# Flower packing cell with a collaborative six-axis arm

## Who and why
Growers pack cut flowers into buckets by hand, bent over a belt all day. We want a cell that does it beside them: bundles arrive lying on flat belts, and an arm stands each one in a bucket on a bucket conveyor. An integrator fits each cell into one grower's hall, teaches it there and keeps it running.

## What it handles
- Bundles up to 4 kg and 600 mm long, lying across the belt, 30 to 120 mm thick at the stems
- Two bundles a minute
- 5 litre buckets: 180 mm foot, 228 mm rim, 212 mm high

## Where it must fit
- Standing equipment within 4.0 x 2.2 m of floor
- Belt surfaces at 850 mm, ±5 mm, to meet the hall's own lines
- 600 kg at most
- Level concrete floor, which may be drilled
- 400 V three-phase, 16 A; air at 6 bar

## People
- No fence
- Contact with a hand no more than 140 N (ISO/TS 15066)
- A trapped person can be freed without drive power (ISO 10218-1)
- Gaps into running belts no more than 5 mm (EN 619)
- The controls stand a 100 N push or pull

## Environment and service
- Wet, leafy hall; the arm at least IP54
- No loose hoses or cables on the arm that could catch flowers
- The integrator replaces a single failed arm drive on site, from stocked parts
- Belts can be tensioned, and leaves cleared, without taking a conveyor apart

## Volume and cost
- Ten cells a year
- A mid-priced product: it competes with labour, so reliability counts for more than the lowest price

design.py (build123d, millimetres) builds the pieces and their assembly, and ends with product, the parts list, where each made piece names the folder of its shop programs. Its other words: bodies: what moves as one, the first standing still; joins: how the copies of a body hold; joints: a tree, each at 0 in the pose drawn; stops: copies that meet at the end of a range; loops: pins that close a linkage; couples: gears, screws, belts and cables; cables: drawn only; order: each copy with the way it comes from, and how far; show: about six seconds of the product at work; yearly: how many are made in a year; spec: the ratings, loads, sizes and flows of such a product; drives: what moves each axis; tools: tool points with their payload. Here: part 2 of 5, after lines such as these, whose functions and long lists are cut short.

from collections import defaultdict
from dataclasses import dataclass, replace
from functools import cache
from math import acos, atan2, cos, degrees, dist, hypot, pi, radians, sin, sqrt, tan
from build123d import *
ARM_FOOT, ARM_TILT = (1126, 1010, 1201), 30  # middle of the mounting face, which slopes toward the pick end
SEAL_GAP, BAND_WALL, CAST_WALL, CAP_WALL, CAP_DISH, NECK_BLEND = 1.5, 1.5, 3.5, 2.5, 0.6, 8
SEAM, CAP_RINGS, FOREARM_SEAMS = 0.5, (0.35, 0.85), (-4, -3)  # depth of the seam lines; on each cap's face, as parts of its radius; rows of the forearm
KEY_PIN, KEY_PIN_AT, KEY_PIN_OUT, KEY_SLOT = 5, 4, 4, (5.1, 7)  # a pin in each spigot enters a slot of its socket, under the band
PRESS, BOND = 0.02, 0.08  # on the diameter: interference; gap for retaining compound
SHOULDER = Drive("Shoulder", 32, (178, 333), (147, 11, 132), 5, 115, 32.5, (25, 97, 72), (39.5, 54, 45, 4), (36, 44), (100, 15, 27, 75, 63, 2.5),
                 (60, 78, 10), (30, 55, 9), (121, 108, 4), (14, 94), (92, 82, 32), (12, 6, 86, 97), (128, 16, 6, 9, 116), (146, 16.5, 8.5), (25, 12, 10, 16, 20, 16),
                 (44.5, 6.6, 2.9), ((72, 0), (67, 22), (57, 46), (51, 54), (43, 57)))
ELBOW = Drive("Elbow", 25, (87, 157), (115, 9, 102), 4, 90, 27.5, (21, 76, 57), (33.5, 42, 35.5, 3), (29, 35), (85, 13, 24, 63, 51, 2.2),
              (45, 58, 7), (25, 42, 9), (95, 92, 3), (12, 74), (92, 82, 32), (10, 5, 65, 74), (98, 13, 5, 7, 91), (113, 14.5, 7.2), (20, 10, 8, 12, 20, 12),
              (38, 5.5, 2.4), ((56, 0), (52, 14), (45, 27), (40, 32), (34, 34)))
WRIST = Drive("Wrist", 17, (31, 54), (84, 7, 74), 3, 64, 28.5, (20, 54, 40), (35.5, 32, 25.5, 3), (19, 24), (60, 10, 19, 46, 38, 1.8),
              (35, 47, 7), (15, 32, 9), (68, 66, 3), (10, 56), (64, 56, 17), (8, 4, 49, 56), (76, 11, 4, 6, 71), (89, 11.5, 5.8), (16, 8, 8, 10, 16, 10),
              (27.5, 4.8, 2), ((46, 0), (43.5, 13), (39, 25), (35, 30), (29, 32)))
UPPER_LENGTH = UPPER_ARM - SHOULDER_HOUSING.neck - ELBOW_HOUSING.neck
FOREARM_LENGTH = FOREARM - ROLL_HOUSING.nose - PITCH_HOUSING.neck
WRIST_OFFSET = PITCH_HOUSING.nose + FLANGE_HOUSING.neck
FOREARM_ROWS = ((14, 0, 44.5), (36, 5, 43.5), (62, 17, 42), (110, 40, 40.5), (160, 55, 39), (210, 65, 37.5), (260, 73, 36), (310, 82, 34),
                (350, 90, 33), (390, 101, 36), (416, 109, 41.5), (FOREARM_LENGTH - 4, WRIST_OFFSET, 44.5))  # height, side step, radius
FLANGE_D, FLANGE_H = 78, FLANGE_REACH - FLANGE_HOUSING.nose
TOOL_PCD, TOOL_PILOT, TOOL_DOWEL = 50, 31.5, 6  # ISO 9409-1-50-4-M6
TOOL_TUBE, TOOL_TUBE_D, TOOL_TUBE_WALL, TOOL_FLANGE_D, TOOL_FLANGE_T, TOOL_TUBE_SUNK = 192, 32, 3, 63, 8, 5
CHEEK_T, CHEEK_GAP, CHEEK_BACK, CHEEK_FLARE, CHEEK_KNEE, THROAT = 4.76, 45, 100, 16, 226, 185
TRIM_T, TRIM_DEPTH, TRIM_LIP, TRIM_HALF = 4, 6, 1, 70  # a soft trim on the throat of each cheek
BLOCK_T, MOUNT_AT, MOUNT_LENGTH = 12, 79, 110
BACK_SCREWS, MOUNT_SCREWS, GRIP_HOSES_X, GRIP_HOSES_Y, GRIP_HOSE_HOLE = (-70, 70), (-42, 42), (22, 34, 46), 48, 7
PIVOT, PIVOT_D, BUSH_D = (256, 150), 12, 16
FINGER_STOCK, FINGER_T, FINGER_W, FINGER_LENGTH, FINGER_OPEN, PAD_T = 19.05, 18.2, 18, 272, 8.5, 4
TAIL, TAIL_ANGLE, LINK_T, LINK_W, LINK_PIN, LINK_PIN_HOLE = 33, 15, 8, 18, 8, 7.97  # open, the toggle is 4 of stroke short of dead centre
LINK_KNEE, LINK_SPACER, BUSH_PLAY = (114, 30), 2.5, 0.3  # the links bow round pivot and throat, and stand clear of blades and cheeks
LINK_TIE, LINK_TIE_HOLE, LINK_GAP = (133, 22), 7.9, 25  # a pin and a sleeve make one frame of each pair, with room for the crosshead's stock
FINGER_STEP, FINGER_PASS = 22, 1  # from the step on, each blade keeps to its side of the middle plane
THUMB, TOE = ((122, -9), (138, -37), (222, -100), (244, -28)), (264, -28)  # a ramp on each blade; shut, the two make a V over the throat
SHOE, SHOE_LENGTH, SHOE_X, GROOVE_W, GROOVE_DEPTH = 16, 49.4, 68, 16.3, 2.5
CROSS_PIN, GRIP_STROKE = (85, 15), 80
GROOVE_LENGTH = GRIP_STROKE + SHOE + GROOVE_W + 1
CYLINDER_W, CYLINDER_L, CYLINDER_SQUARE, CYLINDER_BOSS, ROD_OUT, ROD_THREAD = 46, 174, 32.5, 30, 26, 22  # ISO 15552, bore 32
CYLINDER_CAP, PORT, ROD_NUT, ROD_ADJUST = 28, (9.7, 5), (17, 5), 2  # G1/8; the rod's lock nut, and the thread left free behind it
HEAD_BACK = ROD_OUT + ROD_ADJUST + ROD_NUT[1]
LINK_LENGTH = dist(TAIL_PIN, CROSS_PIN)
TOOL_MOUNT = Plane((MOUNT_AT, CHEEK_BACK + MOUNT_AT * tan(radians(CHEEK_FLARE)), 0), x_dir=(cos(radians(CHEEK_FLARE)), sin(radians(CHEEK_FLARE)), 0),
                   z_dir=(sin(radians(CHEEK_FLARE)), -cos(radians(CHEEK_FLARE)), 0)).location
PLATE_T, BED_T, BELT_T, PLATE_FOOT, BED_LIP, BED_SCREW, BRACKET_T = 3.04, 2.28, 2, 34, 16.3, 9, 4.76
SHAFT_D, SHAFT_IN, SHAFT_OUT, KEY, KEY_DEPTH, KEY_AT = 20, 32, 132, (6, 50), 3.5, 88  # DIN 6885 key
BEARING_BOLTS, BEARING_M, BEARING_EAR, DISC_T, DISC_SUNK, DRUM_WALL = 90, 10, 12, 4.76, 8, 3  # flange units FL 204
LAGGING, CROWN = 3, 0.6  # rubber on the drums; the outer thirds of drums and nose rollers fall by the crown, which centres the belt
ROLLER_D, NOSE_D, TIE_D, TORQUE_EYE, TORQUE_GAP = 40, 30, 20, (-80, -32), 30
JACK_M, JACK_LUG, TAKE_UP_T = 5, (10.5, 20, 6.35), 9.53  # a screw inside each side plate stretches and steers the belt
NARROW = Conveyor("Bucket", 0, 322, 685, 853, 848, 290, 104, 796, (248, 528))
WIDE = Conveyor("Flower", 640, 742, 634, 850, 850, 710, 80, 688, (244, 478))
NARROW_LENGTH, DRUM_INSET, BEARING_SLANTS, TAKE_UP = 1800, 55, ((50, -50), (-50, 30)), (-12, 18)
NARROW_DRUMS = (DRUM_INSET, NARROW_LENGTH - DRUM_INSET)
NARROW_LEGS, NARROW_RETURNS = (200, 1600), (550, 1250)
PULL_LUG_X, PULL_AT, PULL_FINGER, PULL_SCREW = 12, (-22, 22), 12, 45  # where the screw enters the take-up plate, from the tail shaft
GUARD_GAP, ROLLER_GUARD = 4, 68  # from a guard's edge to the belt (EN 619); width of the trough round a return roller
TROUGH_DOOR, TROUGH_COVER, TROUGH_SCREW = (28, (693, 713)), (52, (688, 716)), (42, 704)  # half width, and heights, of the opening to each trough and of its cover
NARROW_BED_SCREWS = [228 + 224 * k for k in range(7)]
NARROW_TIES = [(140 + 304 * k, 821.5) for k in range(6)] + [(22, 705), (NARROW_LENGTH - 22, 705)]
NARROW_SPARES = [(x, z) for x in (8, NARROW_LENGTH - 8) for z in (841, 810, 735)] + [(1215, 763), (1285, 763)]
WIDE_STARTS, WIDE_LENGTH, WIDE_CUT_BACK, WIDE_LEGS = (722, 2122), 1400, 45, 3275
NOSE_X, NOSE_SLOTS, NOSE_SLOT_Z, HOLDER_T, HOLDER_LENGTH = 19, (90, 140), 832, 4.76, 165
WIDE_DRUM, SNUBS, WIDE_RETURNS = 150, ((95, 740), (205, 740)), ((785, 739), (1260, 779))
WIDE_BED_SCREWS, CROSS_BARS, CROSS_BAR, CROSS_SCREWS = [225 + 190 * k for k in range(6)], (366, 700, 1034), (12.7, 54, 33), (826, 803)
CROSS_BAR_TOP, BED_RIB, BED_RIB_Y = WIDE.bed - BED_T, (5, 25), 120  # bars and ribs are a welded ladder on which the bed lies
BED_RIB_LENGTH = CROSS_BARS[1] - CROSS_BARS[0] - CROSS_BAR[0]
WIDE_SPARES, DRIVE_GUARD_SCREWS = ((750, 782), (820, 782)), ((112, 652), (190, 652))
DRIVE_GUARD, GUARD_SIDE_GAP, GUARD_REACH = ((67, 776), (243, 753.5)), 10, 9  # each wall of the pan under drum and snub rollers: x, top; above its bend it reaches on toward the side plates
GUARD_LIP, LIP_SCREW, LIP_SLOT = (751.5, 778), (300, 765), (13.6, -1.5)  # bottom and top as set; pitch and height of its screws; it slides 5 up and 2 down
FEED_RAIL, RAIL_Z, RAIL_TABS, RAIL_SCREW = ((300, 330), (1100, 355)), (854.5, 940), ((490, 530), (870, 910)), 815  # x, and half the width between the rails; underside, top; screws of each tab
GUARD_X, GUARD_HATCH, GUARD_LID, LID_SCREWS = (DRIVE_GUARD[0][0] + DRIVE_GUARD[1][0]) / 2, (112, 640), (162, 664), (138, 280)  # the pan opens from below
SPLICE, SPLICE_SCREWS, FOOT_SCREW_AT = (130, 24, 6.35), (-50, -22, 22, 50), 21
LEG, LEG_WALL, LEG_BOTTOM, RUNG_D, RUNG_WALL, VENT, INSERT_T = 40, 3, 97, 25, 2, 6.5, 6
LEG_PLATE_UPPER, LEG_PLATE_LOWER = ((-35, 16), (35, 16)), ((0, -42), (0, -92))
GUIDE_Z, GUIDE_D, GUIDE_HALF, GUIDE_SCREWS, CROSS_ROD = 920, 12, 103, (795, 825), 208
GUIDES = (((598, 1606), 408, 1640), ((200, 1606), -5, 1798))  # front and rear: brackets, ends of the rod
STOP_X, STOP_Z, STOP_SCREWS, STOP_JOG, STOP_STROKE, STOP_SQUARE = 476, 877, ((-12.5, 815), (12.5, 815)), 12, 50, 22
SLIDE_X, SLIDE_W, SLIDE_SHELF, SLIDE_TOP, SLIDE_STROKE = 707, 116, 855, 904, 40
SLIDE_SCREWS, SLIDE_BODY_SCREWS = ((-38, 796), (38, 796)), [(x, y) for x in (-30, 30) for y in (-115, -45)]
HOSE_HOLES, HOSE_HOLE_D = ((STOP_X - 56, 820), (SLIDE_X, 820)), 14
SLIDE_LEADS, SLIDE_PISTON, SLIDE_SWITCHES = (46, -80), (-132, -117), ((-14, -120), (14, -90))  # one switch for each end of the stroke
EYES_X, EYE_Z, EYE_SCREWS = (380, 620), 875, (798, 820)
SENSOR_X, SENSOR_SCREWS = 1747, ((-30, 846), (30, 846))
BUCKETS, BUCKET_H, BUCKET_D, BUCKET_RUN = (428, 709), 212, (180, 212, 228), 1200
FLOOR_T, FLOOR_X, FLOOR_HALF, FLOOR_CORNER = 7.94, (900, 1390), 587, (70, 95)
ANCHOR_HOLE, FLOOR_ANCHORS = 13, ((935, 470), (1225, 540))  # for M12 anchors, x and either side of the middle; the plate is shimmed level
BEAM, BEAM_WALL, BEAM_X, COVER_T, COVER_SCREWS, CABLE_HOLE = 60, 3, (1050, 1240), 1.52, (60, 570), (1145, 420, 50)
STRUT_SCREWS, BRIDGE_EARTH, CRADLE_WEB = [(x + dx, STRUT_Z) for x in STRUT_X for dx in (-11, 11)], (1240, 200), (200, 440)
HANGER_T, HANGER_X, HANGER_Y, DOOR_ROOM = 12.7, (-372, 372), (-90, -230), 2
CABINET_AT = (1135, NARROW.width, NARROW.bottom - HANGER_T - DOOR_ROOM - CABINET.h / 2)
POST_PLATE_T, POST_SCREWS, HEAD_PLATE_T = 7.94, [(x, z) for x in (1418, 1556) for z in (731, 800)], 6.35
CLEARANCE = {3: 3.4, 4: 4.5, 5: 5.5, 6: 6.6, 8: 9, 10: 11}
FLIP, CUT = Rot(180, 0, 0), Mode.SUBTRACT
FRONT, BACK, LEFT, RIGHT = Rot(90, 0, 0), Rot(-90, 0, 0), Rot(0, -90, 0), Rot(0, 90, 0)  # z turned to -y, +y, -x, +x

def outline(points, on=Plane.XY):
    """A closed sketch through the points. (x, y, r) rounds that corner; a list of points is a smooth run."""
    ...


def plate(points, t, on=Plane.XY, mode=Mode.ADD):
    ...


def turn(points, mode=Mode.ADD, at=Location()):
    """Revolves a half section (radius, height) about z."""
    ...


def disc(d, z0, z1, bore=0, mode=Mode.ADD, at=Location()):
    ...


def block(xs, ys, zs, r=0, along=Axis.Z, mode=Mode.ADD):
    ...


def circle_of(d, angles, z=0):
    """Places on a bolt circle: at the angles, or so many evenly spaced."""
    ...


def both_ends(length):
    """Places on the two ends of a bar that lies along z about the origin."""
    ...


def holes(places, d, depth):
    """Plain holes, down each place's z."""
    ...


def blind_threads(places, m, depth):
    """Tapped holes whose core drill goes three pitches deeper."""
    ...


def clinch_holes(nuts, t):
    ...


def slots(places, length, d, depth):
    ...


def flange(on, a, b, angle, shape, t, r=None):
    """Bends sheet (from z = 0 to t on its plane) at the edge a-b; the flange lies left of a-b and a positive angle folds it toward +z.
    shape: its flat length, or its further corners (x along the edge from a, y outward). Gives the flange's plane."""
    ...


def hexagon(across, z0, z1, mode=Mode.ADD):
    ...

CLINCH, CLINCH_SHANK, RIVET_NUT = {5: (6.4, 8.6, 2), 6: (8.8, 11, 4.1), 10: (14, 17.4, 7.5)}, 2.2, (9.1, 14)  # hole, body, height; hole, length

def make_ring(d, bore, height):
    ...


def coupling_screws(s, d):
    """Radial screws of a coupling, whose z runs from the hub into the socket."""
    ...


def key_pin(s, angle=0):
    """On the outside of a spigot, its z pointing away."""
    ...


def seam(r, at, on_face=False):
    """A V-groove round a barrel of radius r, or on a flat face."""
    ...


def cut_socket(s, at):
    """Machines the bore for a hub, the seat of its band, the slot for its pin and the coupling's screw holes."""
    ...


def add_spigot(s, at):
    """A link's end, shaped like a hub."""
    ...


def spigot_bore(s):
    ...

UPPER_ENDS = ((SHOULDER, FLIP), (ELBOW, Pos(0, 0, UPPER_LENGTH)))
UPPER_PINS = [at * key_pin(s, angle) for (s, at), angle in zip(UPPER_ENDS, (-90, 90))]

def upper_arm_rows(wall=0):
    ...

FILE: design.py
def upper_arm_skin():
    low, high = upper_arm_rows()
    with BuildPart() as skin:
        turn([(0, 0), (low[0][0], 0), low, high, (high[-1][0], UPPER_LENGTH), (0, UPPER_LENGTH)])
        for r, z in (low[-1], high[0]):
            seam(r, Pos(0, 0, z))
    return skin.part


def upper_arm_room():
    (low, high), bottom, top = upper_arm_rows(CAST_WALL + 0.5), -SHOULDER.hub[1], UPPER_LENGTH + ELBOW.hub[1]
    with BuildPart() as room:
        turn([(0, bottom), (spigot_bore(SHOULDER), bottom), (spigot_bore(SHOULDER), low[1][1] - 6), (low[2][0] - 0.6, low[2][1]), low[3], high[0], (spigot_bore(ELBOW), UPPER_LENGTH - 6), (spigot_bore(ELBOW), top), (0, top)])
    return room.part


@cache
def make_upper_arm():
    with BuildPart() as arm:
        add(upper_arm_skin())
        for s, at in UPPER_ENDS:
            add_spigot(s, at)
        add(upper_arm_room(), mode=CUT)
        for (s, at), pin in zip(UPPER_ENDS, UPPER_PINS):
            holes([at * screw for screw in coupling_screws(s, s.hub[0])], s.coupling_m, s.hub[3] + 1)
            holes([pin], KEY_PIN, s.hub[3] + 1)
    return arm.part


FOREARM_END = Pos(0, -WRIST_OFFSET, FOREARM_LENGTH) * Rot(0, 0, 90)
FOREARM_PIN = FOREARM_END * key_pin(WRIST)


def through_rows(rows):
    return Solid.make_loft([Wire.make_circle(r, Plane((0, -step, z), x_dir=(0, 1, 0))) for z, step, r in rows])


@cache
def forearm_skin():
    with BuildPart() as skin:
        add(through_rows(FOREARM_ROWS))
        disc(WRIST.band[0], 0, FOREARM_ROWS[0][0])
        disc(WRIST.band[0], FOREARM_ROWS[-1][0] - FOREARM_LENGTH, 0, at=FOREARM_END)
        for z, step, r in (FOREARM_ROWS[k] for k in FOREARM_SEAMS):
            seam(r, Pos(0, -step, z) * Rot(0, 0, 90))
    return skin.part


@cache
def forearm_room():
    low, high = WRIST.hub[0] / 2 - 3, spigot_bore(WRIST)
    rows = [(*FOREARM_ROWS[0][:2], low), *[(z, step, min(r - CAST_WALL - 0.6, low + 2)) for z, step, r in FOREARM_ROWS[1:-2]], (*FOREARM_ROWS[-2][:2], high + 1), (*FOREARM_ROWS[-1][:2], high)]
    with BuildPart() as room:
        add(through_rows(rows))
        disc(2 * low, 0, rows[0][0])
        disc(2 * high, rows[-1][0] - FOREARM_LENGTH, WRIST.hub[1], at=FOREARM_END)
    return room.part


@cache
def make_forearm():
    """Steps sideways from the roll axis, so that the wrist's three axes meet in a point."""
    with BuildPart() as arm:
        add(forearm_skin())
        add_spigot(WRIST, FOREARM_END)
        add(forearm_room(), mode=CUT)
        cut_socket(WRIST, Location())
        holes([FOREARM_END * screw for screw in coupling_screws(WRIST, WRIST.hub[0])], WRIST.coupling_m, WRIST.hub[3] + 1)
        holes([FOREARM_PIN], KEY_PIN, WRIST.hub[3] + 1)
    return arm.part


def tool_screws(z):
    return circle_of(TOOL_PCD, (45, 135, 225, 315), z)


def make_tool_flange():
    r, neck, face = WRIST.band[0] / 2, FLANGE_D / 2, FLANGE_H
    with BuildPart() as flange_:
        turn([(WRIST.hub[0] / 2 - 4, 0), (r, 0), (r, 14), (r - 3, 18), (r - 3, 24), (neck + 1, 25.5), (neck + 1, 31), (neck, 32), (neck, face - 2), (neck - 2, face),
              (TOOL_PILOT / 2 + 0.5, face), (TOOL_PILOT / 2, face - 0.5), (TOOL_PILOT / 2, face - 12), (WRIST.hub[0] / 2 - 4, face - 12)])
        holes(tool_screws(face), 6, 12)
        holes(circle_of(TOOL_PCD, [0], face), TOOL_DOWEL, 12)
        cut_socket(WRIST, Location())
    return flange_.part


# ---------------------------------------------------------------- gripper
def make_tube_flange():
    """Its pilot looks along -z; the tool tube is welded into its recess."""
    pilot, recess, t = TOOL_PILOT / 2 - 0.02, TOOL_TUBE_D / 2 + 0.1, TOOL_FLANGE_T
    with BuildPart() as flange_:
        turn([(12, -4), (pilot - 0.5, -4), (pilot, -3.5), (pilot, 0), (TOOL_FLANGE_D / 2, 0), (TOOL_FLANGE_D / 2, t - 0.8), (TOOL_FLANGE_D / 2 - 0.8, t), (recess, t),
              (recess, t - TOOL_TUBE_SUNK), (12, t - TOOL_TUBE_SUNK)])
        holes(tool_screws(t), CLEARANCE[6], t)
        holes(circle_of(TOOL_PCD, [0], t), TOOL_DOWEL + 0.1, t)
    return flange_.part


def make_tool_tube():
    return make_ring(TOOL_TUBE_D, TOOL_TUBE_D - 2 * TOOL_TUBE_WALL, TOOL_TUBE - 2 * (TOOL_FLANGE_T - TOOL_TUBE_SUNK))


def cheek_screws():
    return [(BLOCK_T / 2, y) for y in BACK_SCREWS] + [tuple((TOOL_MOUNT * Pos(x, 0, BLOCK_T / 2)).position)[:2] for x in MOUNT_SCREWS]


def pivots():
    return [(PIVOT[0], side * PIVOT[1]) for side in (1, -1)]


def throat_corners():
    return [(PIVOT[0] - 29, PIVOT[1] - 30, 70), (THROAT, 66, 70)]


def cheek_blank(near):
    knee = CHEEK_BACK + CHEEK_KNEE * tan(radians(CHEEK_FLARE))
    half = [(0, CHEEK_BACK, 2), (CHEEK_KNEE, knee, 20), (PIVOT[0] + 24, knee + 3, 4), (PIVOT[0] + 29, PIVOT[1] - 8, 4), *throat_corners()]
    with BuildPart() as cheek:
        plate(half + [(x, -y, r) for x, y, r in half[::-1]], CHEEK_T)
        holes([Pos(x, y, CHEEK_T) for x, y in cheek_screws()], CLEARANCE[5], CHEEK_T)
        holes([Pos(x, y, CHEEK_T) for x, y in pivots()], CLEARANCE[6], CHEEK_T)
        if not near:
            holes([Pos(x, GRIP_HOSES_Y, CHEEK_T) for x in GRIP_HOSES_X], GRIP_HOSE_HOLE, CHEEK_T)
    return cheek.part


def groove_place(near):
    return Pos(SHOE_X + GRIP_STROKE / 2, 0, 0) * (FLIP if near else Pos(0, 0, CHEEK_T))


def make_cheek(near):
    with BuildPart() as cheek:
        add(cheek_blank(near))
        slots([groove_place(near)], GROOVE_LENGTH, GROOVE_W, GROOVE_DEPTH)
    return cheek.part


def make_throat_trim():
    """A U-section with a ribbed sponge back, drawn plain, as it lies on a cheek."""
    (x0, y0, _), (x1, y1, r) = throat_corners()
    throat = outline([(x0, y0), (x1, y1, r), (x1, -y1, r), (x0, -y0)])
    with BuildPart() as trim:
        with BuildSketch(Plane.XY.offset(-TRIM_LIP)):
            offset(throat, TRIM_DEPTH)
            offset(throat, -TRIM_T, mode=CUT)
            Rectangle(x0 + x1, 2 * TRIM_HALF, mode=Mode.INTERSECT)
        extrude(amount=CHEEK_T + 2 * TRIM_LIP)
        add(cheek_blank(True), mode=CUT)
    return trim.part


def make_shoe():
    """Lies through the crosshead and runs in both cheeks: it keeps the links' side load off the piston rod."""
    with BuildPart() as shoe:
        block((-SHOE / 2, SHOE / 2), (-SHOE / 2, SHOE / 2), (-SHOE_LENGTH / 2, SHOE_LENGTH / 2))
    return shoe.part


def cylinder_screws(x):
    return [Pos(x, y * CYLINDER_SQUARE / 2, z * CYLINDER_SQUARE / 2) * RIGHT for y in (1, -1) for z in (1, -1)]


def far_port(front):
    return Pos(-CYLINDER_CAP / 2 if front else CYLINDER_CAP / 2 - CYLINDER_L, 0, -CYLINDER_W / 2) * FLIP


def back_block_screws():
    return [Pos(BLOCK_T / 2, y, 0) * end for y in BACK_SCREWS for end in both_ends(CHEEK_GAP)]


def mount_block_screws():
    return [Pos(x, 0, BLOCK_T / 2) * BACK * end for x in MOUNT_SCREWS for end in both_ends(CHEEK_GAP)]


def make_back_block():
    with BuildPart() as bar:
        block((0, BLOCK_T), (2 - CHEEK_BACK, CHEEK_BACK - 2), (-CHEEK_GAP / 2, CHEEK_GAP / 2))
        holes([Pos(BLOCK_T, 0, 0) * RIGHT], CYLINDER_BOSS + 0.5, BLOCK_T)
        holes(cylinder_screws(BLOCK_T), CLEARANCE[6], BLOCK_T)
        blind_threads(back_block_screws(), 5, 10)
    return bar.part


def make_mount_block():
    """The tube's flange seats on z = 0."""
    with BuildPart() as bar:
        block((-MOUNT_LENGTH / 2, MOUNT_LENGTH / 2), (-CHEEK_GAP / 2, CHEEK_GAP / 2), (0, BLOCK_T))
        holes([Pos(0, 0, BLOCK_T)], TOOL_PILOT, BLOCK_T)
        holes(tool_screws(BLOCK_T), 6, BLOCK_T)
        holes(circle_of(TOOL_PCD, [0], BLOCK_T), TOOL_DOWEL, BLOCK_T)
        blind_threads(mount_block_screws(), 5, 10)
    return bar.part


def make_grip_cylinder():
    w, cap = CYLINDER_W / 2, CYLINDER_CAP
    with BuildPart() as cylinder:
        block((-CYLINDER_L, 0), (1 - w, w - 1), (1 - w, w - 1), 7, Axis.X)
        for side in (1, -1):  # sensor grooves
            block((cap - CYLINDER_L, -cap), (-9, 9), sorted((side * (w - 4), side * w)), mode=CUT)
            block((cap - CYLINDER_L, -cap), sorted((side * (w - 4), side * w)), (-9, 9), mode=CUT)
        for x in (-CYLINDER_L, -cap):
            block((x, x + cap), (-w, w), (-w, w), 5, Axis.X)
            holes([Pos(x + cap / 2, 0, 0) * side * Pos(0, 0, w) for side in (Location(), FLIP)], *PORT)  # port, cushion screw
        disc(CYLINDER_BOSS, 0, 18, at=RIGHT)
        holes([Pos(18, 0, 0) * RIGHT], 12.1, 50)
        holes([Pos(-cap, 0, 0) * RIGHT], 32.1, CYLINDER_L - 2 * cap)
        holes(cylinder_screws(0), 6, 16)
    return cylinder.part


def make_rod_nut():
    with BuildPart() as nut:
        hexagon(ROD_NUT[0], 0, ROD_NUT[1])
        Hole(5)
    return nut.part


def make_grip_rod():
    with BuildPart() as rod:
        disc(12, -108, ROD_OUT, at=RIGHT)
        disc(32, -146, -108, at=RIGHT)
        disc(10, ROD_OUT, ROD_OUT + ROD_THREAD, at=RIGHT)
    return rod.part


def make_crosshead():
    x, y = CROSS_PIN
    with BuildPart() as head:
        half = [(HEAD_BACK, 10), (HEAD_BACK + 6, 10, 6), (SHOE_X - SHOE / 2, y + 10, 6), (x + 12, y + 10, 8)]
        plate(half + [(p[0], -p[1], *p[2:]) for p in half[::-1]], FINGER_STOCK, Plane.XY.offset(-FINGER_STOCK / 2))
        holes([Pos(x, side * y, FINGER_STOCK / 2) for side in (1, -1)], LINK_PIN_HOLE, FINGER_STOCK)
        block((SHOE_X - GROOVE_W / 2, SHOE_X + GROOVE_W / 2), (-GROOVE_W / 2, GROOVE_W / 2), (-FINGER_T, FINGER_T), mode=CUT)
        holes([Pos(HEAD_BACK, 0, 0) * LEFT], 10, ROD_THREAD - 3)  # M10 x 1.25
        holes([Pos(HEAD_BACK, 0, 0) * LEFT], 8.8, ROD_THREAD + 1)
    return head.part


def make_link():
    with BuildPart() as link:
        with BuildSketch():
            with BuildLine():
                offset(FilletPolyline((0, 0), LINK_KNEE, (LINK_LENGTH, 0), radius=60, mode=Mode.PRIVATE), LINK_W / 2)
            make_face()
        extrude(amount=LINK_T / 2, both=True)
        holes([Pos(x, 0, LINK_T / 2) for x in (0, LINK_LENGTH)], LINK_PIN + 0.1, LINK_T)
        holes([Pos(*LINK_TIE, LINK_T / 2)], LINK_TIE_HOLE, LINK_T)
    return link.part


def finger_blank():
    """Pivot at the origin, tip along +x, gripping face toward -y."""
    w, bend, top = FINGER_W / 2, TAIL_ANGLE - FINGER_OPEN, FINGER_T / 2
    with BuildPart() as finger:
        with BuildSketch(Plane.XY.offset(top)):
            Circle(14)
            add(outline([(0, -w), *[(x, y, 5) for x, y in (*THUMB, TOE)], (FINGER_LENGTH, -w, 3), (FINGER_LENGTH, w, 3), (0, w + 3)]))
            with Locations(Rot(0, 0, 180 + bend)):
                SlotCenterPoint((TAIL / 2, 0), (0, 0), 20)
        extrude(amount=-FINGER_STOCK)
        holes([Pos(0, 0, top)], BUSH_D, FINGER_STOCK)
        holes(circle_of(2 * TAIL, [180 + bend], top), LINK_PIN_HOLE, FINGER_STOCK)
    return finger.part


def make_finger():
    """The two blades cross, and their thumbs gather the stems into a pocket at the cheeks' throat, down to a bunch of 24 or 11 cm2. A blade that is stopped
    alone takes the whole cylinder, 7.3 N m at most: 140 N at 52 from the pivot, where it then stands 35 off the cheek, and 49 N where the blades cross."""
    with BuildPart() as finger:
        add(finger_blank())
        split(bisect_by=Plane.XY.offset(-FINGER_T / 2))  # the hub is milled to size
        block((FINGER_STEP, FINGER_LENGTH), (-FINGER_LENGTH, FINGER_W), (-FINGER_T / 2, FINGER_PASS), mode=CUT)
    return finger.part


def make_finger_pad():
    """Lies along the thumb's ramp. Its ribs, which run across the stems, are drawn plain."""
    with BuildPart() as pad:
        block((2, dist(*THUMB[1:3]) - 10), (FINGER_PASS, FINGER_T / 2), (0, PAD_T))
    return pad.part


def make_finger_bush():
    """Pressed into the finger from each side; its collar fills the room to the cheek."""
    r, collar = BUSH_D / 2 + 0.02, (CHEEK_GAP - FINGER_T) / 2 - BUSH_PLAY
    with BuildPart() as bush:
        turn([(PIVOT_D / 2 + 0.04, -8.5), (r - 0.5, -8.5), (r, -7.5), (r, 0), (11, 0), (11, collar), (PIVOT_D / 2 + 0.04, collar)])
    return bush.part


def make_pivot_pin():
    r = PIVOT_D / 2 - 0.01
    with BuildPart() as pin:
        turn([(0, 0), (r - 0.5, 0), (r, 0.5), (r, CHEEK_GAP - 0.5), (r - 0.5, CHEEK_GAP), (0, CHEEK_GAP)])
        blind_threads([Pos(0, 0, CHEEK_GAP), FLIP], 6, 10)
    return pin.part


# ---------------------------------------------------------------- conveyors
def side_plate(c, rear, x0, x1):
    on = Plane.XZ.offset(-c.front - (c.width if rear else PLATE_T))
    z = c.bottom + 2 * PLATE_T
    plate([(x0, z), (x1, z), (x1, c.top, 2), (x0, c.top, 2)], PLATE_T, on)
    flange(on, (x1, z), (x0, z), 90 if rear else -90, PLATE_FOOT - 2 * PLATE_T, PLATE_T)


def foot_screw(c, rear, x):
    """A place on top of a side plate's bottom flange."""
    return Pos(x, c.front + (c.width - FOOT_SCREW_AT if rear else FOOT_SCREW_AT), c.bottom + PLATE_T)


def bearing_place(c, rear, x, slant=0):
    return c.side(rear, x, c.drum_z) * Rot(0, 0, slant)


def bearing_bolts(at, z=0):
    return [at * Pos(x * BEARING_BOLTS / 2, 0, z) for x in (1, -1)]


def level(places):
    return [Plane(at.position, (1, 0, 0), at.z_axis.direction).location for at in places]


def narrow_bearings(rear):
    return [bearing_place(NARROW, rear, x, slant) for x, slant in zip(NARROW_DRUMS, BEARING_SLANTS[rear])]


def narrow_returns():
    return [(x, NARROW.drum_z - NARROW.drum_d / 2 - BELT_T - ROLLER_D / 2) for x in NARROW_RETURNS]


def leg_plate_screws(c, rear, x, out=0):
    return [c.side(rear, x + dx, c.bottom + dz, out) for dx, dz in LEG_PLATE_UPPER]


def torque_eye(c, x):
    return c.side(1, x + TORQUE_EYE[0], c.drum_z + TORQUE_EYE[1])


def bucket_side_nuts(rear):
    c, head = NARROW, bearing_bolts(narrow_bearings(rear)[1])
    on = lambda spots, x0=0: [c.side(rear, x0 + x, z) for x, z in spots]
    both = ([at for x in NARROW_LEGS for at in leg_plate_screws(c, rear, x)] + on(SLIDE_SCREWS, SLIDE_X) + on([(x, z) for x in GUIDES[rear][0] for z in GUIDE_SCREWS])
            + [foot_screw(c, rear, CABINET_AT[0] + x) * Pos(0, 0, -PLATE_T) * FLIP for x in HANGER_X])
    if rear:
        return {6: both + on(POST_SCREWS + STRUT_SCREWS) + [torque_eye(c, NARROW_DRUMS[1])], BEARING_M: head,
                5: on(SENSOR_SCREWS, SENSOR_X) + on([(x, z) for x in EYES_X for z in EYE_SCREWS])}
    return {6: both + on(STOP_SCREWS, STOP_X) + trough_screws(), BEARING_M: head}


def trough_screws(out=0):
    return [NARROW.side(0, x + side * TROUGH_SCREW[0], TROUGH_SCREW[1], out) for x in NARROW_RETURNS for side in (1, -1)]


def flower_side_nuts(section, rear):
    x = WIDE_STARTS[section] + WIDE_DRUM
    return {6: (leg_plate_screws(WIDE, rear, WIDE_LEGS) + feed_rail_screws(rear)) * section + [torque_eye(WIDE, x)] * rear, BEARING_M: bearing_bolts(bearing_place(WIDE, rear, x))}


def make_bucket_side(rear):
    c, t = NARROW, PLATE_T
    on = lambda spots, x0=0: [c.side(rear, x0 + x, z) for x, z in spots]
    tail, head = narrow_bearings(rear)
    with BuildPart() as side:
        side_plate(c, rear, 0, NARROW_LENGTH)
        holes(on([(x, c.bed - BED_SCREW) for x in NARROW_BED_SCREWS]), CLEARANCE[5], t)
        holes(on(NARROW_TIES + NARROW_SPARES), CLEARANCE[6], t)
        holes(on(HOSE_HOLES), HOSE_HOLE_D, t)
        slots(on(narrow_returns()), 20, CLEARANCE[6], t)
        holes([head], SHAFT_D + 4, t)
        holes([foot_screw(c, rear, x) for x in NARROW_RETURNS], CLEARANCE[6], t)
        for x in NARROW_RETURNS * (1 - rear):  # the leaves are raked out of the troughs here
            block((x - TROUGH_DOOR[0], x + TROUGH_DOOR[0]), (0, t), TROUGH_DOOR[1], 4, Axis.Y, CUT)
        for places, d in (([tail], SHAFT_D + 4), (bearing_bolts(tail), CLEARANCE[BEARING_M])):  # take-up
            slots([Pos(sum(TAKE_UP) / 2, 0, 0) * at for at in level(places)], d + TAKE_UP[1] - TAKE_UP[0], d, t)
        clinch_holes(bucket_side_nuts(rear), t)
    return side.part


def nose_screws():
    return [(x, NOSE_SLOT_Z) for s in NOSE_SLOTS for x in (s, WIDE_LENGTH - s)]


def make_flower_side(section, rear):
    c, t, x0 = WIDE, PLATE_T, WIDE_STARTS[section]
    on = lambda spots: [c.side(rear, x0 + x, z) for x, z in spots]
    with BuildPart() as side:
        side_plate(c, rear, x0 + WIDE_CUT_BACK * (1 - section), x0 + WIDE_LENGTH - WIDE_CUT_BACK * section)
        holes(on([(x, c.bed - BED_SCREW) for x in WIDE_BED_SCREWS]), CLEARANCE[5], t)
        holes(on([(x, z) for x in CROSS_BARS for z in CROSS_SCREWS] + list(WIDE_SPARES + DRIVE_GUARD_SCREWS)), CLEARANCE[6], t)
        slots(on(nose_screws()), 37, CLEARANCE[6], t)  # 30 of take-up at each nose
        slots(on([(SNUBS[0][0] + 4.5, SNUBS[0][1])]), 25, CLEARANCE[6], t)  # backed off by 4.7, this roller still clears the drive guard
        slots(on(SNUBS[1:]), 34, CLEARANCE[6], t)
        slots(on(WIDE_RETURNS), 20, CLEARANCE[6], t)
        holes(on([(WIDE_DRUM, c.drum_z)]), SHAFT_D + 4, t)
        holes([foot_screw(c, rear, WIDE_STARTS[1] + x) for x in SPLICE_SCREWS if (x > 0) == bool(section)], CLEARANCE[6], t)
        if not section:
            holes([foot_screw(c, rear, x) for x in BEAM_X], CLEARANCE[6], t)
        clinch_holes(flower_side_nuts(section, rear), t)
    return side.part


def feed_rail_screws(rear, out=0):
    return [WIDE.side(rear, WIDE_STARTS[1] + x, RAIL_SCREW, out) for tab in RAIL_TABS for x in tab]


def make_feed_rail(rear):
    """Reaches over the feed belt's edge, and brings each bundle to the middle before the bridge."""
    c, t, x0, (under, top), on = WIDE, PLATE_T, WIDE_STARTS[1], RAIL_Z, Plane.XY.offset(RAIL_Z[0])
    edge, (a, b) = c.front + t, [(x0 + x, c.middle - half - 2 * t) for x, half in FEED_RAIL]
    with BuildPart() as rail:
        plate([(a[0], edge), (b[0], edge), b, a], t, on)
        flange(on, a, b, 90, [(dist(a, b), top - under - 2 * t, 10), (0, top - under - 2 * t, 10)], t)
        for first, last in RAIL_TABS:
            flange(on, (x0 + last + 15, edge), (x0 + first - 15, edge), -90, [(last - first + 30, 49, 6), (0, 49, 6)], t)
        holes(feed_rail_screws(0, t), CLEARANCE[6], t)
        if rear:
            mirror(about=Plane.XZ.offset(-c.middle), mode=Mode.REPLACE)
    return rail.part


def bed_nuts(c, screws, at=Location()):
    return {5: [at * Pos(x, 0, -BED_SCREW) * BACK * end for x in screws for end in both_ends(c.inside)]}


def make_bed(c, ends, lips, screws):
    """Slider bed, its top on z = 0; it runs on past its lips as a narrower tongue."""
    t, half = BED_T, c.inside / 2 - 2 * BED_T
    tongue, on = half - 4, Plane.XY.offset(-BED_T)
    edge = [(ends[0], tongue, 3), (lips[0], tongue), (lips[0], half), (lips[1], half), (lips[1], tongue), (ends[1], tongue, 3)]
    with BuildPart() as bed:
        plate(edge + [(p[0], -p[1], *p[2:]) for p in edge[::-1]], t, on)
        flange(on, (lips[0], half), (lips[1], half), -90, BED_LIP - 2 * t, t)
        flange(on, (lips[1], -half), (lips[0], -half), -90, BED_LIP - 2 * t, t)
        clinch_holes(bed_nuts(c, screws), t)
    return bed.part


def make_flower_bed():
    return make_bed(WIDE, (NOSE_X + 16, WIDE_LENGTH - NOSE_X - 16), (HOLDER_LENGTH + 30, WIDE_LENGTH - HOLDER_LENGTH - 30), WIDE_BED_SCREWS)


def make_bucket_bed():
    return make_bed(NARROW, (DRUM_INSET + 35, NARROW_LENGTH - DRUM_INSET - 35), (200, NARROW_LENGTH - 200), NARROW_BED_SCREWS)


def make_tie_rod():
    with BuildPart() as rod:
        disc(TIE_D, -NARROW.inside / 2, NARROW.inside / 2)
        blind_threads(both_ends(NARROW.inside), 6, 12)
    return rod.part


def cross_bar_screws():
    return [Pos(0, 0, z - CROSS_BAR_TOP) * BACK * end for z in CROSS_SCREWS for end in both_ends(WIDE.inside)]


def make_cross_bar():
    """Its top carries the bed; each end is notched for the bed's lip."""
    (t, end, middle), y, lip = CROSS_BAR, WIDE.inside / 2, BED_T - BED_LIP - 0.5
    half = [(y - 8, 0, 2), (y - 8, lip, 2), (y, lip), (y, -end), (y - 24, -end, 6), (y - 60, -middle, 20)]
    with BuildPart() as bar:
        plate(half + [(-p[0], *p[1:]) for p in half[::-1]], t, Plane.YZ.offset(-t / 2))
        blind_threads(cross_bar_screws(), 6, 12)
    return bar.part

def make_bed_rib():
    with BuildPart() as rib:
        block((0, BED_RIB_LENGTH), (-BED_RIB[0] / 2, BED_RIB[0] / 2), (-BED_RIB[1], 0))
    return rib.part


def make_nose_holder():
    """The roller's axle lies on the origin."""
    slot_y = NOSE_SLOT_Z - (WIDE.bed - NOSE_D / 2)
    with BuildPart() as holder:
        plate([(-10, 9, 8), (HOLDER_LENGTH - NOSE_X, 9, 3), (HOLDER_LENGTH - NOSE_X, -18, 3), (25, -18, 20), (-10, -9, 8)], HOLDER_T, Plane.XY.offset(-HOLDER_T / 2))
        holes([Pos(0, 0, HOLDER_T / 2)], 8.2, HOLDER_T)
        holes([Pos(x - NOSE_X, slot_y, HOLDER_T / 2) for x in NOSE_SLOTS], CLINCH[6][0], HOLDER_T)
    return holder.part


def make_splice():
    with BuildPart() as splice:
        block((-SPLICE[0] / 2, SPLICE[0] / 2), (-SPLICE[1] / 2, SPLICE[1] / 2), (0, SPLICE[2]), 4)
        holes([Pos(x, 0, SPLICE[2]) for x in SPLICE_SCREWS], 6, SPLICE[2])
    return splice.part


def jack_axis(z):
    return Pos(TAKE_UP_T / 2, 0, z)


def make_lug(tapped):
    """Welded to a side plate at x = 0."""
    w, h, t = JACK_LUG
    with BuildPart() as lug:
        plate([(0, -h / 2), (w, -h / 2, 2), (w, h / 2, 2), (0, h / 2)], t)
        holes([jack_axis(t)], JACK_M if tapped else CLEARANCE[JACK_M], t)
    return lug.part


def take_up_bolts():
    return bearing_bolts(Rot(0, 0, BEARING_SLANTS[0][0]), TAKE_UP_T / 2)


def pull_thread():
    return Pos(*PULL_AT) * LEFT


def make_take_up_plate():
    """The nut of a tail bearing's two bolts, round the shaft. The pull screw's tip has room behind the finger that it is screwed through."""
    (x, y), finger, ear = PULL_AT, PULL_FINGER, (41, 46)
    with BuildPart() as nut:
        plate([(x, y + 8, 2), (x + finger, y + 8, 2), (x + finger, y - 4, 2), (17, y - 4, 2), (17, ear[1], 8), (*ear, 8), (ear[0], 16, 8), (-14, -ear[1], 8),
               (-ear[0], -ear[1], 8), (-ear[0], -20, 8), (x, 0, 8)], TAKE_UP_T, Plane.XY.offset(-TAKE_UP_T / 2))
        holes([Pos(0, 0, TAKE_UP_T / 2)], SHAFT_D + 4, TAKE_UP_T)
        holes(take_up_bolts(), BEARING_M, TAKE_UP_T)
        holes([pull_thread()], JACK_M, finger)
    return nut.part


def lid_screws(under=0):
    return [Pos(GUARD_X + side * LID_SCREWS[0] / 2, k * LID_SCREWS[1], WIDE.bottom + PLATE_T - under) * FLIP for side in (1, -1) for k in (1, 0, -1)]


def lip_screws(out=0):
    return [Pos(DRIVE_GUARD[0][0] - out, k * LIP_SCREW[0], LIP_SCREW[1]) * LEFT for k in (1, 0, -1)]


def drive_guard_nuts(section, at=Location()):
    return {6: [at * Pos(x, 0, z) * BACK * end for x, z in DRIVE_GUARD_SCREWS for end in both_ends(WIDE.inside)] + [at * p for p in lid_screws() + lip_screws() * (1 - section)]}


def under_drum(size, z, r, mode=Mode.ADD):
    block((GUARD_X - size[0] / 2, GUARD_X + size[0] / 2), (-size[1] / 2, size[1] / 2), (z, z + BED_T), r, mode=mode)


def make_guard_lip():
    """Lies on the outer wall of the gathering drive's guard, and follows the belt as that is stretched."""
    x, half = DRIVE_GUARD[0][0], WIDE.inside / 2 - 1
    with BuildPart() as lip:
        block((x - BED_T, x), (-half, half), GUARD_LIP, 2, Axis.X)
        slots([at * Pos(LIP_SLOT[1], 0, 0) for at in lip_screws(BED_T)], LIP_SLOT[0], CLEARANCE[6], BED_T)
    return lip.part


def make_drive_guard(section):
    """A pan on the side plates' flanges, with a hatch in its floor. Its walls rise to the belt, and close the nips of drum and snub rollers."""
    t, floor, ((left, left_top), (right, right_top)) = BED_T, WIDE.bottom + PLATE_T, DRIVE_GUARD
    x0, x1, half, wall, on = left + 2 * t, right - 2 * t, WIDE.inside / 2 - 2 * t, WIDE.inside / 2 - GUARD_SIDE_GAP, Plane.XY.offset(floor)
    ear, height, slope = 16, 22, 12  # each ear slopes away from the drum, which slides in between them
    with BuildPart() as guard:
        block((x0, x1), (-half, half), (floor, floor + t))
        for (x, y), top in (((x0, -wall), left_top), ((x1, wall), right_top)):
            end, high = 2 * wall + GUARD_REACH, top - floor - 2 * t
            flange(on, (x, y), (x, -y), 90, [(2 * wall, 0.4), (end, 0.4), (end, high), (-GUARD_REACH, high), (-GUARD_REACH, 0.4), (0, 0.4)], t)
        jack_x, jack_z, edge, eye = (left + t / 2, right - t / 2)[section], SNUBS[section][1], WIDE.inside / 2, WIDE.drum_z + TORQUE_EYE[1]
        for side in (1, -1):  # round the jack screws
            block((jack_x - t, jack_x + t), sorted((side * (edge - 8), side * edge)), (jack_z - 3.2, jack_z + 3.2), mode=CUT)
        block((left - 1, left + t + 1), (edge - 7, edge), (eye - 6.5, eye + 6.5), mode=CUT)  # round the nut of the torque arm's screw
        for side in (1, -1):
            for (x, _), (before, after) in zip(DRIVE_GUARD_SCREWS[::side], ((0, slope), (slope, 0))):
                flange(on, (x - side * ear, side * half), (x + side * ear, side * half), 90, [(2 * ear - after, height), (before, height)], t)
        under_drum(GUARD_HATCH, floor, 10, CUT)
        clinch_holes(drive_guard_nuts(section), t)
    return guard.part


def make_guard_lid():
    """Drains the pan, and drops out between the side plates' flanges with the leaves on it."""
    top = WIDE.bottom + PLATE_T
    with BuildPart() as lid:
        under_drum(GUARD_LID, top - BED_T, 6)
        slots([Pos(GUARD_X, y, top) for y in range(-300, 301, 100)], 100, 4, BED_T)
        holes(lid_screws(BED_T), CLEARANCE[6], BED_T)
    return lid.part


def make_trough_cover():
    """Closes the opening to a trough; the front side plate's face is y = 0."""
    half, zs = TROUGH_COVER
    with BuildPart() as cover:
        block((-half, half), (-PLATE_T, 0), zs, 4, Axis.Y)
        holes([Pos(side * TROUGH_SCREW[0], 0, TROUGH_SCREW[1]) * BACK for side in (1, -1)], CLEARANCE[6], PLATE_T)
    return cover.part


def roller_guard_nuts(at=Location()):
    return {6: [at * Pos(0, side * (NARROW.width / 2 - FOOT_SCREW_AT), 0) * FLIP for side in (1, -1)]}


def make_roller_guard():
    """A trough round a return roller of the bucket belt; it stands on the side plates' flanges (z = 0)."""
    t, half = BED_T, NARROW.inside / 2 - 4
    x, top = ROLLER_GUARD / 2 - 2 * t, narrow_returns()[0][1] + ROLLER_D / 2 - GUARD_GAP - NARROW.bottom - PLATE_T
    with BuildPart() as guard:
        block((-x, x), (-half, half), (0, t))
        for side in (1, -1):
            flange(Plane.XY, (side * x, side * half), (side * x, -side * half), 90, top - 2 * t, t)
        clinch_holes(roller_guard_nuts(), t)
    return guard.part


def crowned(d, bore, length):
    r, end, third = d / 2, length / 2, length / 6
    turn([(bore / 2, -end), (r - CROWN, -end), (r, -third), (r, third), (r - CROWN, end), (bore / 2, end)])


def make_roller(c, d):
    with BuildPart() as shell:
        if d == NOSE_D:  # it keeps its whole wall; the belt's pull bows it by 0.5, which the crown makes good
            crowned(d, 12.2, c.face)
        else:
            disc(d, -c.face / 2, c.face / 2, 12.2)
            disc(d - 3, 14 - c.face / 2, c.face / 2 - 14, mode=CUT)
    return shell.part


def make_roller_axle(c):
    with BuildPart() as axle:
        disc(12, -c.inside / 2, c.inside / 2)
        holes(both_ends(c.inside), 6, 14)
    return axle.part


def make_nose_axle():
    with BuildPart() as axle:
        disc(12, HOLDER_T - WIDE.inside / 2, WIDE.inside / 2 - HOLDER_T)
        disc(8, 0.2 - WIDE.inside / 2, WIDE.inside / 2 - 0.2)
    return axle.part


def make_drum_tube(c):
    with BuildPart() as tube:
        disc(c.tube_d, -c.face / 2, c.face / 2, c.tube_d - 2 * DRUM_WALL)
    return tube.part


def make_lagging(c):
    with BuildPart() as sleeve:
        crowned(c.drum_d, c.tube_d + BOND, c.face)
    return sleeve.part


def make_drum_disc(c):
    with BuildPart() as end:
        disc(c.tube_d - 2 * DRUM_WALL - 0.3, 0, DISC_T, SHAFT_D + 0.2)
        holes([Pos(24, 0, DISC_T)], VENT, DISC_T)
    return end.part


def shaft_ends(c, driven):
    return -c.width / 2 - SHAFT_IN, c.width / 2 + (SHAFT_OUT if driven else SHAFT_IN)


def keyway(c):
    return Pos(SHAFT_D / 2, 0, c.width / 2 + KEY_AT) * RIGHT


def make_drum_shaft(c, driven):
    with BuildPart() as shaft:
        disc(SHAFT_D, *shaft_ends(c, driven))
        if driven:
            slots([keyway(c)], KEY[1], KEY[0], KEY_DEPTH)
            blind_threads([Pos(0, 0, c.width / 2 + SHAFT_OUT)], 8, 16)
    return shaft.part


def make_key():
    with BuildPart() as key:
        with BuildSketch():
            SlotOverall(KEY[1], KEY[0])
        extrude(amount=KEY[0])
    return key.part


def make_bearing_housing():
    with BuildPart() as housing:
        with BuildSketch():
            ear, boss = BEARING_BOLTS / 2, 42
            lean = acos((boss - 13) / ear)
            add(outline([(x * (c + r * cos(lean)), y * r * sin(lean)) for x, y, c, r in ((1, 1, ear, 13), (1, 1, 0, boss), (-1, 1, 0, boss), (-1, 1, ear, 13),
                                                                                     (-1, -1, ear, 13), (-1, -1, 0, boss), (1, -1, 0, boss), (1, -1, ear, 13))]))
            Circle(boss)
            with Locations((ear, 0), (-ear, 0)):
                Circle(13)
        extrude(amount=BEARING_EAR)
        turn([(0, 0), (34, 0), (33, 22, 3), (0, 22)])
        turn([(0, 0), (15.1, 0), (15.1, 17), (27.4, 17), (27.4, 19), (27, 19), (27, 22), (0, 22)], CUT)  # the cap's bead sits in the groove
        holes(bearing_bolts(Location(), BEARING_EAR), CLEARANCE[BEARING_M], BEARING_EAR)
    return housing.part


GRUB_SCREW = Pos(SHAFT_D / 2 + 5, 0, 26) * RIGHT


def make_bearing_insert():
    with BuildPart() as insert:
        disc(30, 1, 30, SHAFT_D)
        holes([GRUB_SCREW], 5, 6)
    return insert.part


def make_bearing_cap():
    with BuildPart() as cap:
        turn([(25.8, 17.2), (26.8, 17.2), (27.4, 19), (27, 19), (27, 22), (29, 22), (27, 46, 3), (22, 46), (21.5, 45.5), (0, 45.5), (0, 44), (25.8, 44, 3)])
    return cap.part


def make_gearmotor():
    """Its hollow shaft lies along y, the side plate on y = 0; the motor hangs below."""
    x, y = 18, KEY_AT
    with BuildPart() as case:
        block((-48, 54), (y - 42, y + 42), (-52, 72), 12, Axis.Y)
        disc(84, y - 48, y + 48, at=BACK)
        for k in (-26, -4, 18):  # ribs
            block((40, 59), (y + k, y + k + 6), (-44, 64))
            block((-40, 46), (y + k, y + k + 6), (60, 77))
        turn([(0, -50), (38, -50), (40, -66), (52, -68), (52, -82), (46, -84), (46, -96), (0, -96)], at=Pos(x, y, 0))
        block((x - 57, x + 57), (y - 57, y + 57), (-208, -96), 30)
        with Locations((x, y, -154)):
            with PolarLocations(58, 4):
                with GridLocations(1, 11, 1, 5):
                    Box(6, 3, 96)  # cooling fins
        turn([(0, -208), (64, -208), (64, -214), (62, -216), (62, -250, 6), (52, -272, 6), (0, -272)], at=Pos(x, y, 0))  # fan cowl
        block((x + 55, x + 92), (y - 42, y + 42), (-182, -98), 8, Axis.X)  # terminal box
        plate([(-30, 20), (TORQUE_EYE[0] - 12, TORQUE_EYE[1] + 10, 8), (TORQUE_EYE[0] - 4, TORQUE_EYE[1] - 14, 8), (0, -36), (30, 0)], y - 47 - TORQUE_GAP, Plane.XZ.offset(47 - y))  # torque arm
        holes([Pos(TORQUE_EYE[0], y - 47, TORQUE_EYE[1]) * BACK], CLEARANCE[6], y - 47 - TORQUE_GAP)
        disc(35.2, 0, 2 * y, mode=CUT, at=BACK)
    return case.part


def make_torque_spacer():
    return make_ring(TIE_D, CLEARANCE[6], TORQUE_GAP)


def make_hollow_shaft():
    with BuildPart() as hub:
        disc(35, -48, 48, SHAFT_D + 0.02)
        block((0, SHAFT_D / 2 + 2.8), (-KEY[0] / 2, KEY[0] / 2), (-48, 48), mode=CUT)
    return hub.part


def make_belt(wheels, width):
    """An endless belt round wheels (x, z, radius), listed clockwise; a negative radius presses from outside."""
    def run(lift):
        circles = [(Vector(x, z), r + lift if r > 0 else r - BELT_T + lift) for x, z, r in wheels]
        spans = []
        for (a, ra), (b, rb) in zip(circles, circles[1:] + circles[:1]):
            heading = (b - a).normalized().rotate(Axis.Z, 90 - degrees(acos((rb - ra) / (b - a).length)))
            left = heading.rotate(Axis.Z, 90)
            spans.append((a + left * ra, b + left * rb, heading))
        return Wire([edge for (a, b, heading), after in zip(spans, spans[1:] + spans[:1]) for edge in (Edge.make_line(a, b), Edge.make_tangent_arc(b, heading, after[0]))])
    with BuildPart() as belt:
        extrude(Plane.XZ * Face(run(BELT_T), [run(0)]), width / 2, both=True)
    return belt.part


def box_section(w, h, wall, z0, z1):
    block((-w / 2, w / 2), (-h / 2, h / 2), (z0, z1), 2 * wall)
    block((wall - w / 2, w / 2 - wall), (wall - h / 2, h / 2 - wall), (z0, z1), wall, mode=CUT)


def leg_screws(c):
    return [Pos(0, -LEG / 2, c.bottom + z) * FRONT for _, z in LEG_PLATE_LOWER]


def rung_vents(c):
    return [Pos(0, LEG / 2, z) * BACK for z in c.rungs]


def make_leg(c):
    with BuildPart() as leg:
        box_section(LEG, LEG, LEG_WALL, LEG_BOTTOM, c.leg_top)
        holes(leg_screws(c), RIVET_NUT[0], LEG_WALL)
        holes(rung_vents(c), VENT, LEG_WALL)
    return leg.part


def make_rung(c):
    with BuildPart() as rung:
        disc(RUNG_D, LEG - c.width / 2, c.width / 2 - LEG, RUNG_D - 2 * RUNG_WALL)
    return rung.part


def make_leg_plate():
    with BuildPart() as tie:
        plate([(-50, 30, 4), (50, 30, 4), (50, -58, 6), (18, -103, 6), (-18, -103, 6), (-50, -58, 6)], PLATE_T)
        holes([Pos(x, y, PLATE_T) for x, y in LEG_PLATE_UPPER + LEG_PLATE_LOWER], CLEARANCE[6], PLATE_T)
    return tie.part


def make_tube_plug(threaded):
    inner = LEG / 2 - LEG_WALL
    with BuildPart() as plug:
        block((-LEG / 2, LEG / 2), (-LEG / 2, LEG / 2), (0, INSERT_T), 2 * LEG_WALL)
        block((-inner, inner), (-inner, inner), (-30 if threaded else -12, 0), LEG_WALL)
        if threaded:
            Hole(8)
    return plug.part


def make_foot():
    with BuildPart() as foot:
        turn([(0, 0), (40, 0), (40, 9, 3), (16, 19), (13, 22), (8, 23), (8, 150), (0, 150)])
        hexagon(17, 26, 34)
        disc(14, 8, 22, at=Pos(10, 22, 0))  # plug of the anchor hole
    return foot.part


# ---------------------------------------------------------------- bucket guides, stop and centring slides: the side plate's face is y = 0
def make_guide_bracket():
    with BuildPart() as bracket:
        plate([(0, 783), (0, 900), (-38, 900), (-38, 862, 60), (-30, 815, 60), (-12, 783, 4)], 38, Plane.YZ.offset(-19))
        disc(38, 896, GUIDE_Z + 18, at=Pos(0, -19, 0))
        holes([Pos(0, 0, GUIDE_Z) * BACK], GUIDE_D + 0.2, 40)
        holes([Pos(0, -19, GUIDE_Z + 18)], 8, 18)
        holes([Pos(0, 0, z) * BACK for z in GUIDE_SCREWS], CLEARANCE[6], 40)
        holes([Pos(0, -8, z) * BACK for z in GUIDE_SCREWS], 14, 40)
    return bracket.part


def make_star_knob():
    """z = 0 is the tip of its stud."""
    with BuildPart() as knob:
        turn([(0, 0), (4, 0), (4, 20), (10, 20), (11, 40), (23, 44), (23, 54, 3), (0, 58)])
        with Locations((0, 0, 50)):
            with PolarLocations(27, 6):
                Cylinder(8, 24, mode=CUT)
    return knob.part


def make_rod(length):
    with BuildPart() as rod:
        disc(GUIDE_D, 0, length)
    return rod.part


def make_rail_clamp():
    """The guide rod runs along x; the cross rod enters at -y."""
    with BuildPart() as clamp:
        block((-17, 17), (-26, 5), (-12, 12), 5, Axis.X)
        holes([Pos(17, 0, 0) * RIGHT], GUIDE_D, 34)
        holes([Pos(0, -26, 0) * FRONT], GUIDE_D, 18)
    return clamp.part


def jogged(half, foot, knee, out, rise, head):
    """A strip against y = 0 from z = foot to knee that steps out toward -y over rise, and runs on upright. Gives the head's plane."""
    t, angle = BRACKET_T, atan2(out, rise)
    setback = 1.5 * t * tan(angle / 2)
    plate([(-half, foot, 3), (half, foot, 3), (half, knee - setback), (-half, knee - setback)], t, Plane.XZ)
    slope = flange(Plane.XZ, (-half, knee - setback), (half, knee - setback), degrees(angle), hypot(out, rise) - 2 * setback, t)
    return flange(slope, (0, hypot(out, rise) - 2 * setback), (2 * half, hypot(out, rise) - 2 * setback), -degrees(angle), [(x + half, z - knee - rise - setback, r) for x, z, r in head], t)


def stop_cylinder_screws(y):
    return [Pos(x * STOP_SQUARE / 2, y, STOP_Z + z * STOP_SQUARE / 2) * BACK for x in (1, -1) for z in (1, -1)]


def make_stop_bracket():
    with BuildPart() as bracket:
        jogged(22, 797, 832, STOP_JOG, 20, [(22, 897, 4), (-22, 897, 4)])
        holes([Pos(x, 0, z) * BACK for x, z in STOP_SCREWS], CLEARANCE[6], BRACKET_T)
        holes(stop_cylinder_screws(-STOP_JOG), CLEARANCE[5], BRACKET_T)
        holes([Pos(0, -STOP_JOG, STOP_Z) * BACK], 17, BRACKET_T)
    return bracket.part


def make_stop_cylinder():
    face = -STOP_JOG - BRACKET_T
    with BuildPart() as cylinder:
        block((-18, 18), (face - 90, face), (STOP_Z - 18, STOP_Z + 18), 5, Axis.Y)
        with Locations(Pos(0, face - 45, STOP_Z) * BACK):
            with PolarLocations(18, 4):
                Box(6, 6, 90, mode=CUT)  # sensor grooves
        holes([Pos(0, face, STOP_Z) * BACK], 10.1, 20)
        holes([Pos(0, face - 15, STOP_Z) * BACK], 20.1, STOP_STROKE + 15)
        holes(stop_cylinder_screws(face), 5, 12)
        holes([Pos(0, face - 90, STOP_Z) * FRONT], 9, 2)
    return cylinder.part


def make_stop_rod():
    back = -STOP_JOG - BRACKET_T - 30 - STOP_STROKE
    with BuildPart() as rod:
        turn([(0, back), (10, back), (10, back + 15), (5, back + 15), (5, 4), (8, 4), (8, 45, 3), (0, 45)], at=Pos(0, 0, STOP_Z) * BACK)
    return rod.part


def make_slide_bracket():
    t, half = BED_T, SLIDE_W / 2 - 2 * BED_T
    on, reach, drop = Plane.XY.offset(SLIDE_SHELF - t), 133 - 2 * t, 82
    with BuildPart() as bracket:
        block((-half, half), (-133, -2 * t), (SLIDE_SHELF - t, SLIDE_SHELF))
        for side in (1, -1):
            x = lambda v: v if side > 0 else reach - v  # along the gusset, from the side plate
            ends = [(side * half, -2 * t), (side * half, -133)][::side]
            corners = [(x(reach), 30, 4), (x(26), drop, 4), (x(0), drop)][::side]
            gusset = flange(on, *ends, -90, corners, t)
            plate([(x(20), 14, 4), (x(76), 26, 4), (x(20), 58, 4)], t, gusset, CUT)
            flange(gusset, *[(x(0), 37), (x(0), drop)][::side], -90, 28, t)
        holes([Pos(x, 0, z) * BACK for x, z in SLIDE_SCREWS], CLEARANCE[6], t)
        holes([Pos(x, y, SLIDE_SHELF) for x, y in SLIDE_BODY_SCREWS] + [Pos(side * SLIDE_LEADS[0], SLIDE_LEADS[1], SLIDE_SHELF) for side in (1, -1)], CLEARANCE[5], t)
        holes([Pos(0, SLIDE_LEADS[1], SLIDE_SHELF)], HOSE_HOLE_D, t)
    return bracket.part


def slide_rods():
    return [Pos(x, -25, SLIDE_SHELF + 19) * BACK for x in (-27, 27)]


def make_slide_cylinder():
    with BuildPart() as body:
        block((-41, 41), (-135, -25), (SLIDE_SHELF, SLIDE_SHELF + 38), 2, Axis.Y)
        holes(slide_rods(), 12.1, 110)
        holes([Pos(0, -25, SLIDE_SHELF + 19) * BACK], 10.1, 60)
        disc(20.1, SLIDE_PISTON[0], SLIDE_PISTON[1] + SLIDE_STROKE, mode=CUT, at=Pos(0, 0, SLIDE_SHELF + 19) * BACK)
        holes([Pos(x, y, SLIDE_SHELF) * FLIP for x, y in SLIDE_BODY_SCREWS], 5, 10)
    return body.part


def hood_screws(z):
    return [Pos(x, -17, z) for x in (-25, 25)]


def make_slide_yoke():
    with BuildPart() as yoke:
        block((-40, 40), (-23, -11), (SLIDE_SHELF + 3, SLIDE_TOP - BED_T))
        for at in slide_rods():
            disc(12, -106, 2, at=at)
        turn([(0, -23), (5, -23), (5, SLIDE_PISTON[1]), (10, SLIDE_PISTON[1]), (10, SLIDE_PISTON[0]), (0, SLIDE_PISTON[0])], at=Pos(0, 0, SLIDE_SHELF + 19) * BACK)
        holes(hood_screws(SLIDE_TOP - BED_T), 5, 10)
    return yoke.part


def make_pusher():
    t, half, face = BED_T, SLIDE_W / 2 - 2 * BED_T, 32 - 2 * BED_T
    on, drop = Plane.XY.offset(SLIDE_TOP - t), SLIDE_TOP - SLIDE_SHELF - 2 - 2 * t
    with BuildPart() as hood:
        pan(on, (-half, half), (-88, face), -90, (drop, drop, drop, 0), t)
        holes(hood_screws(SLIDE_TOP), CLEARANCE[5], t)
    return hood.part


def make_cylinder_switch():
    with BuildPart() as switch:
        block((-8, 8), (-15, 15), (0, 6), 2)
    return switch.part


def make_sensor_bracket():
    with BuildPart() as bracket:
        jogged(42, 839, 860, 40, 20, [(42, 936, 12), (21, 977, 6), (-21, 977, 6), (-42, 936, 12)])
        holes([Pos(x, 0, z) * BACK for x, z in SENSOR_SCREWS], CLEARANCE[5], BRACKET_T)
        slots([Pos(0, -40, 932) * BACK * Rot(0, 0, 90)], 78, 9, BRACKET_T)
    return bracket.part


def make_eye_bracket():
    with BuildPart() as strip:
        block((-12, 12), (-PLATE_T, 0), (EYE_SCREWS[0] - 10, EYE_Z + 14), 4, Axis.Y)
        holes([Pos(0, 0, z) * BACK for z in EYE_SCREWS], CLEARANCE[5], PLATE_T)
        holes([Pos(0, 0, EYE_Z) * BACK], 8.5, PLATE_T)
    return strip.part


def make_photocell():
    """Looks along +z through its threaded nose."""
    with BuildPart() as cell:
        block((-8, 8), (-14, 14), (-22, 0), 2)
        disc(8, 0, 13)
    return cell.part


def make_bucket():
    (foot, top, rim), h = (d / 2 for d in BUCKET_D), BUCKET_H
    with BuildPart() as bucket:
        turn([(0, 0), (foot, 0, 4), (top, h - 12), (rim, h - 12), (rim, h, 5), (top - 1.5, h), (top - 1.6, h - 12), (foot - 1.5, 1.6, 3), (0, 1.6)])
    return bucket.part


# ---------------------------------------------------------------- bridge and cradle
def pan(on, xs, ys, angle, reach, t):
    """A flat with a flange on its left, back, right and front edges, and a small gap between them at each corner. Gives the flanges' planes."""
    (x0, x1), (y0, y1) = xs, ys
    corners, gap = [(x0, y0), (x0, y1), (x1, y1), (x1, y0)], t / 2
    plate(corners, t, on)
    planes = []
    for a, b, length in zip(corners, corners[1:] + corners[:1], reach):
        inset = (Vector(b) - Vector(a)).normalized() * gap
        planes.append(length and flange(on, tuple(Vector(a) + inset)[:2], tuple(Vector(b) - inset)[:2], angle, length, t))
    return planes


BASE = Pos(ARM_FOOT) * Rot(0, -ARM_TILT, 0)


def make_floor_plate():
    (x0, x1), (dx, dy), y = FLOOR_X, FLOOR_CORNER, FLOOR_HALF
    half = [(x0, y - dy, 20), (x0 + dx, y, 20), (x1 - dx, y, 20), (x1, y - dy, 20)]
    with BuildPart() as floor:
        plate([(x, ARM_FOOT[1] + v, r) for x, v, r in half] + [(x, ARM_FOOT[1] - v, r) for x, v, r in half[::-1]], FLOOR_T)
        holes([at for name in BASE_UNITS for at in unit_screws(name, 0)], 6, FLOOR_T)
        holes([Pos(x, ARM_FOOT[1] + side * v, FLOOR_T) for x, v in FLOOR_ANCHORS for side in (1, -1)], ANCHOR_HOLE, FLOOR_T)
    return floor.part
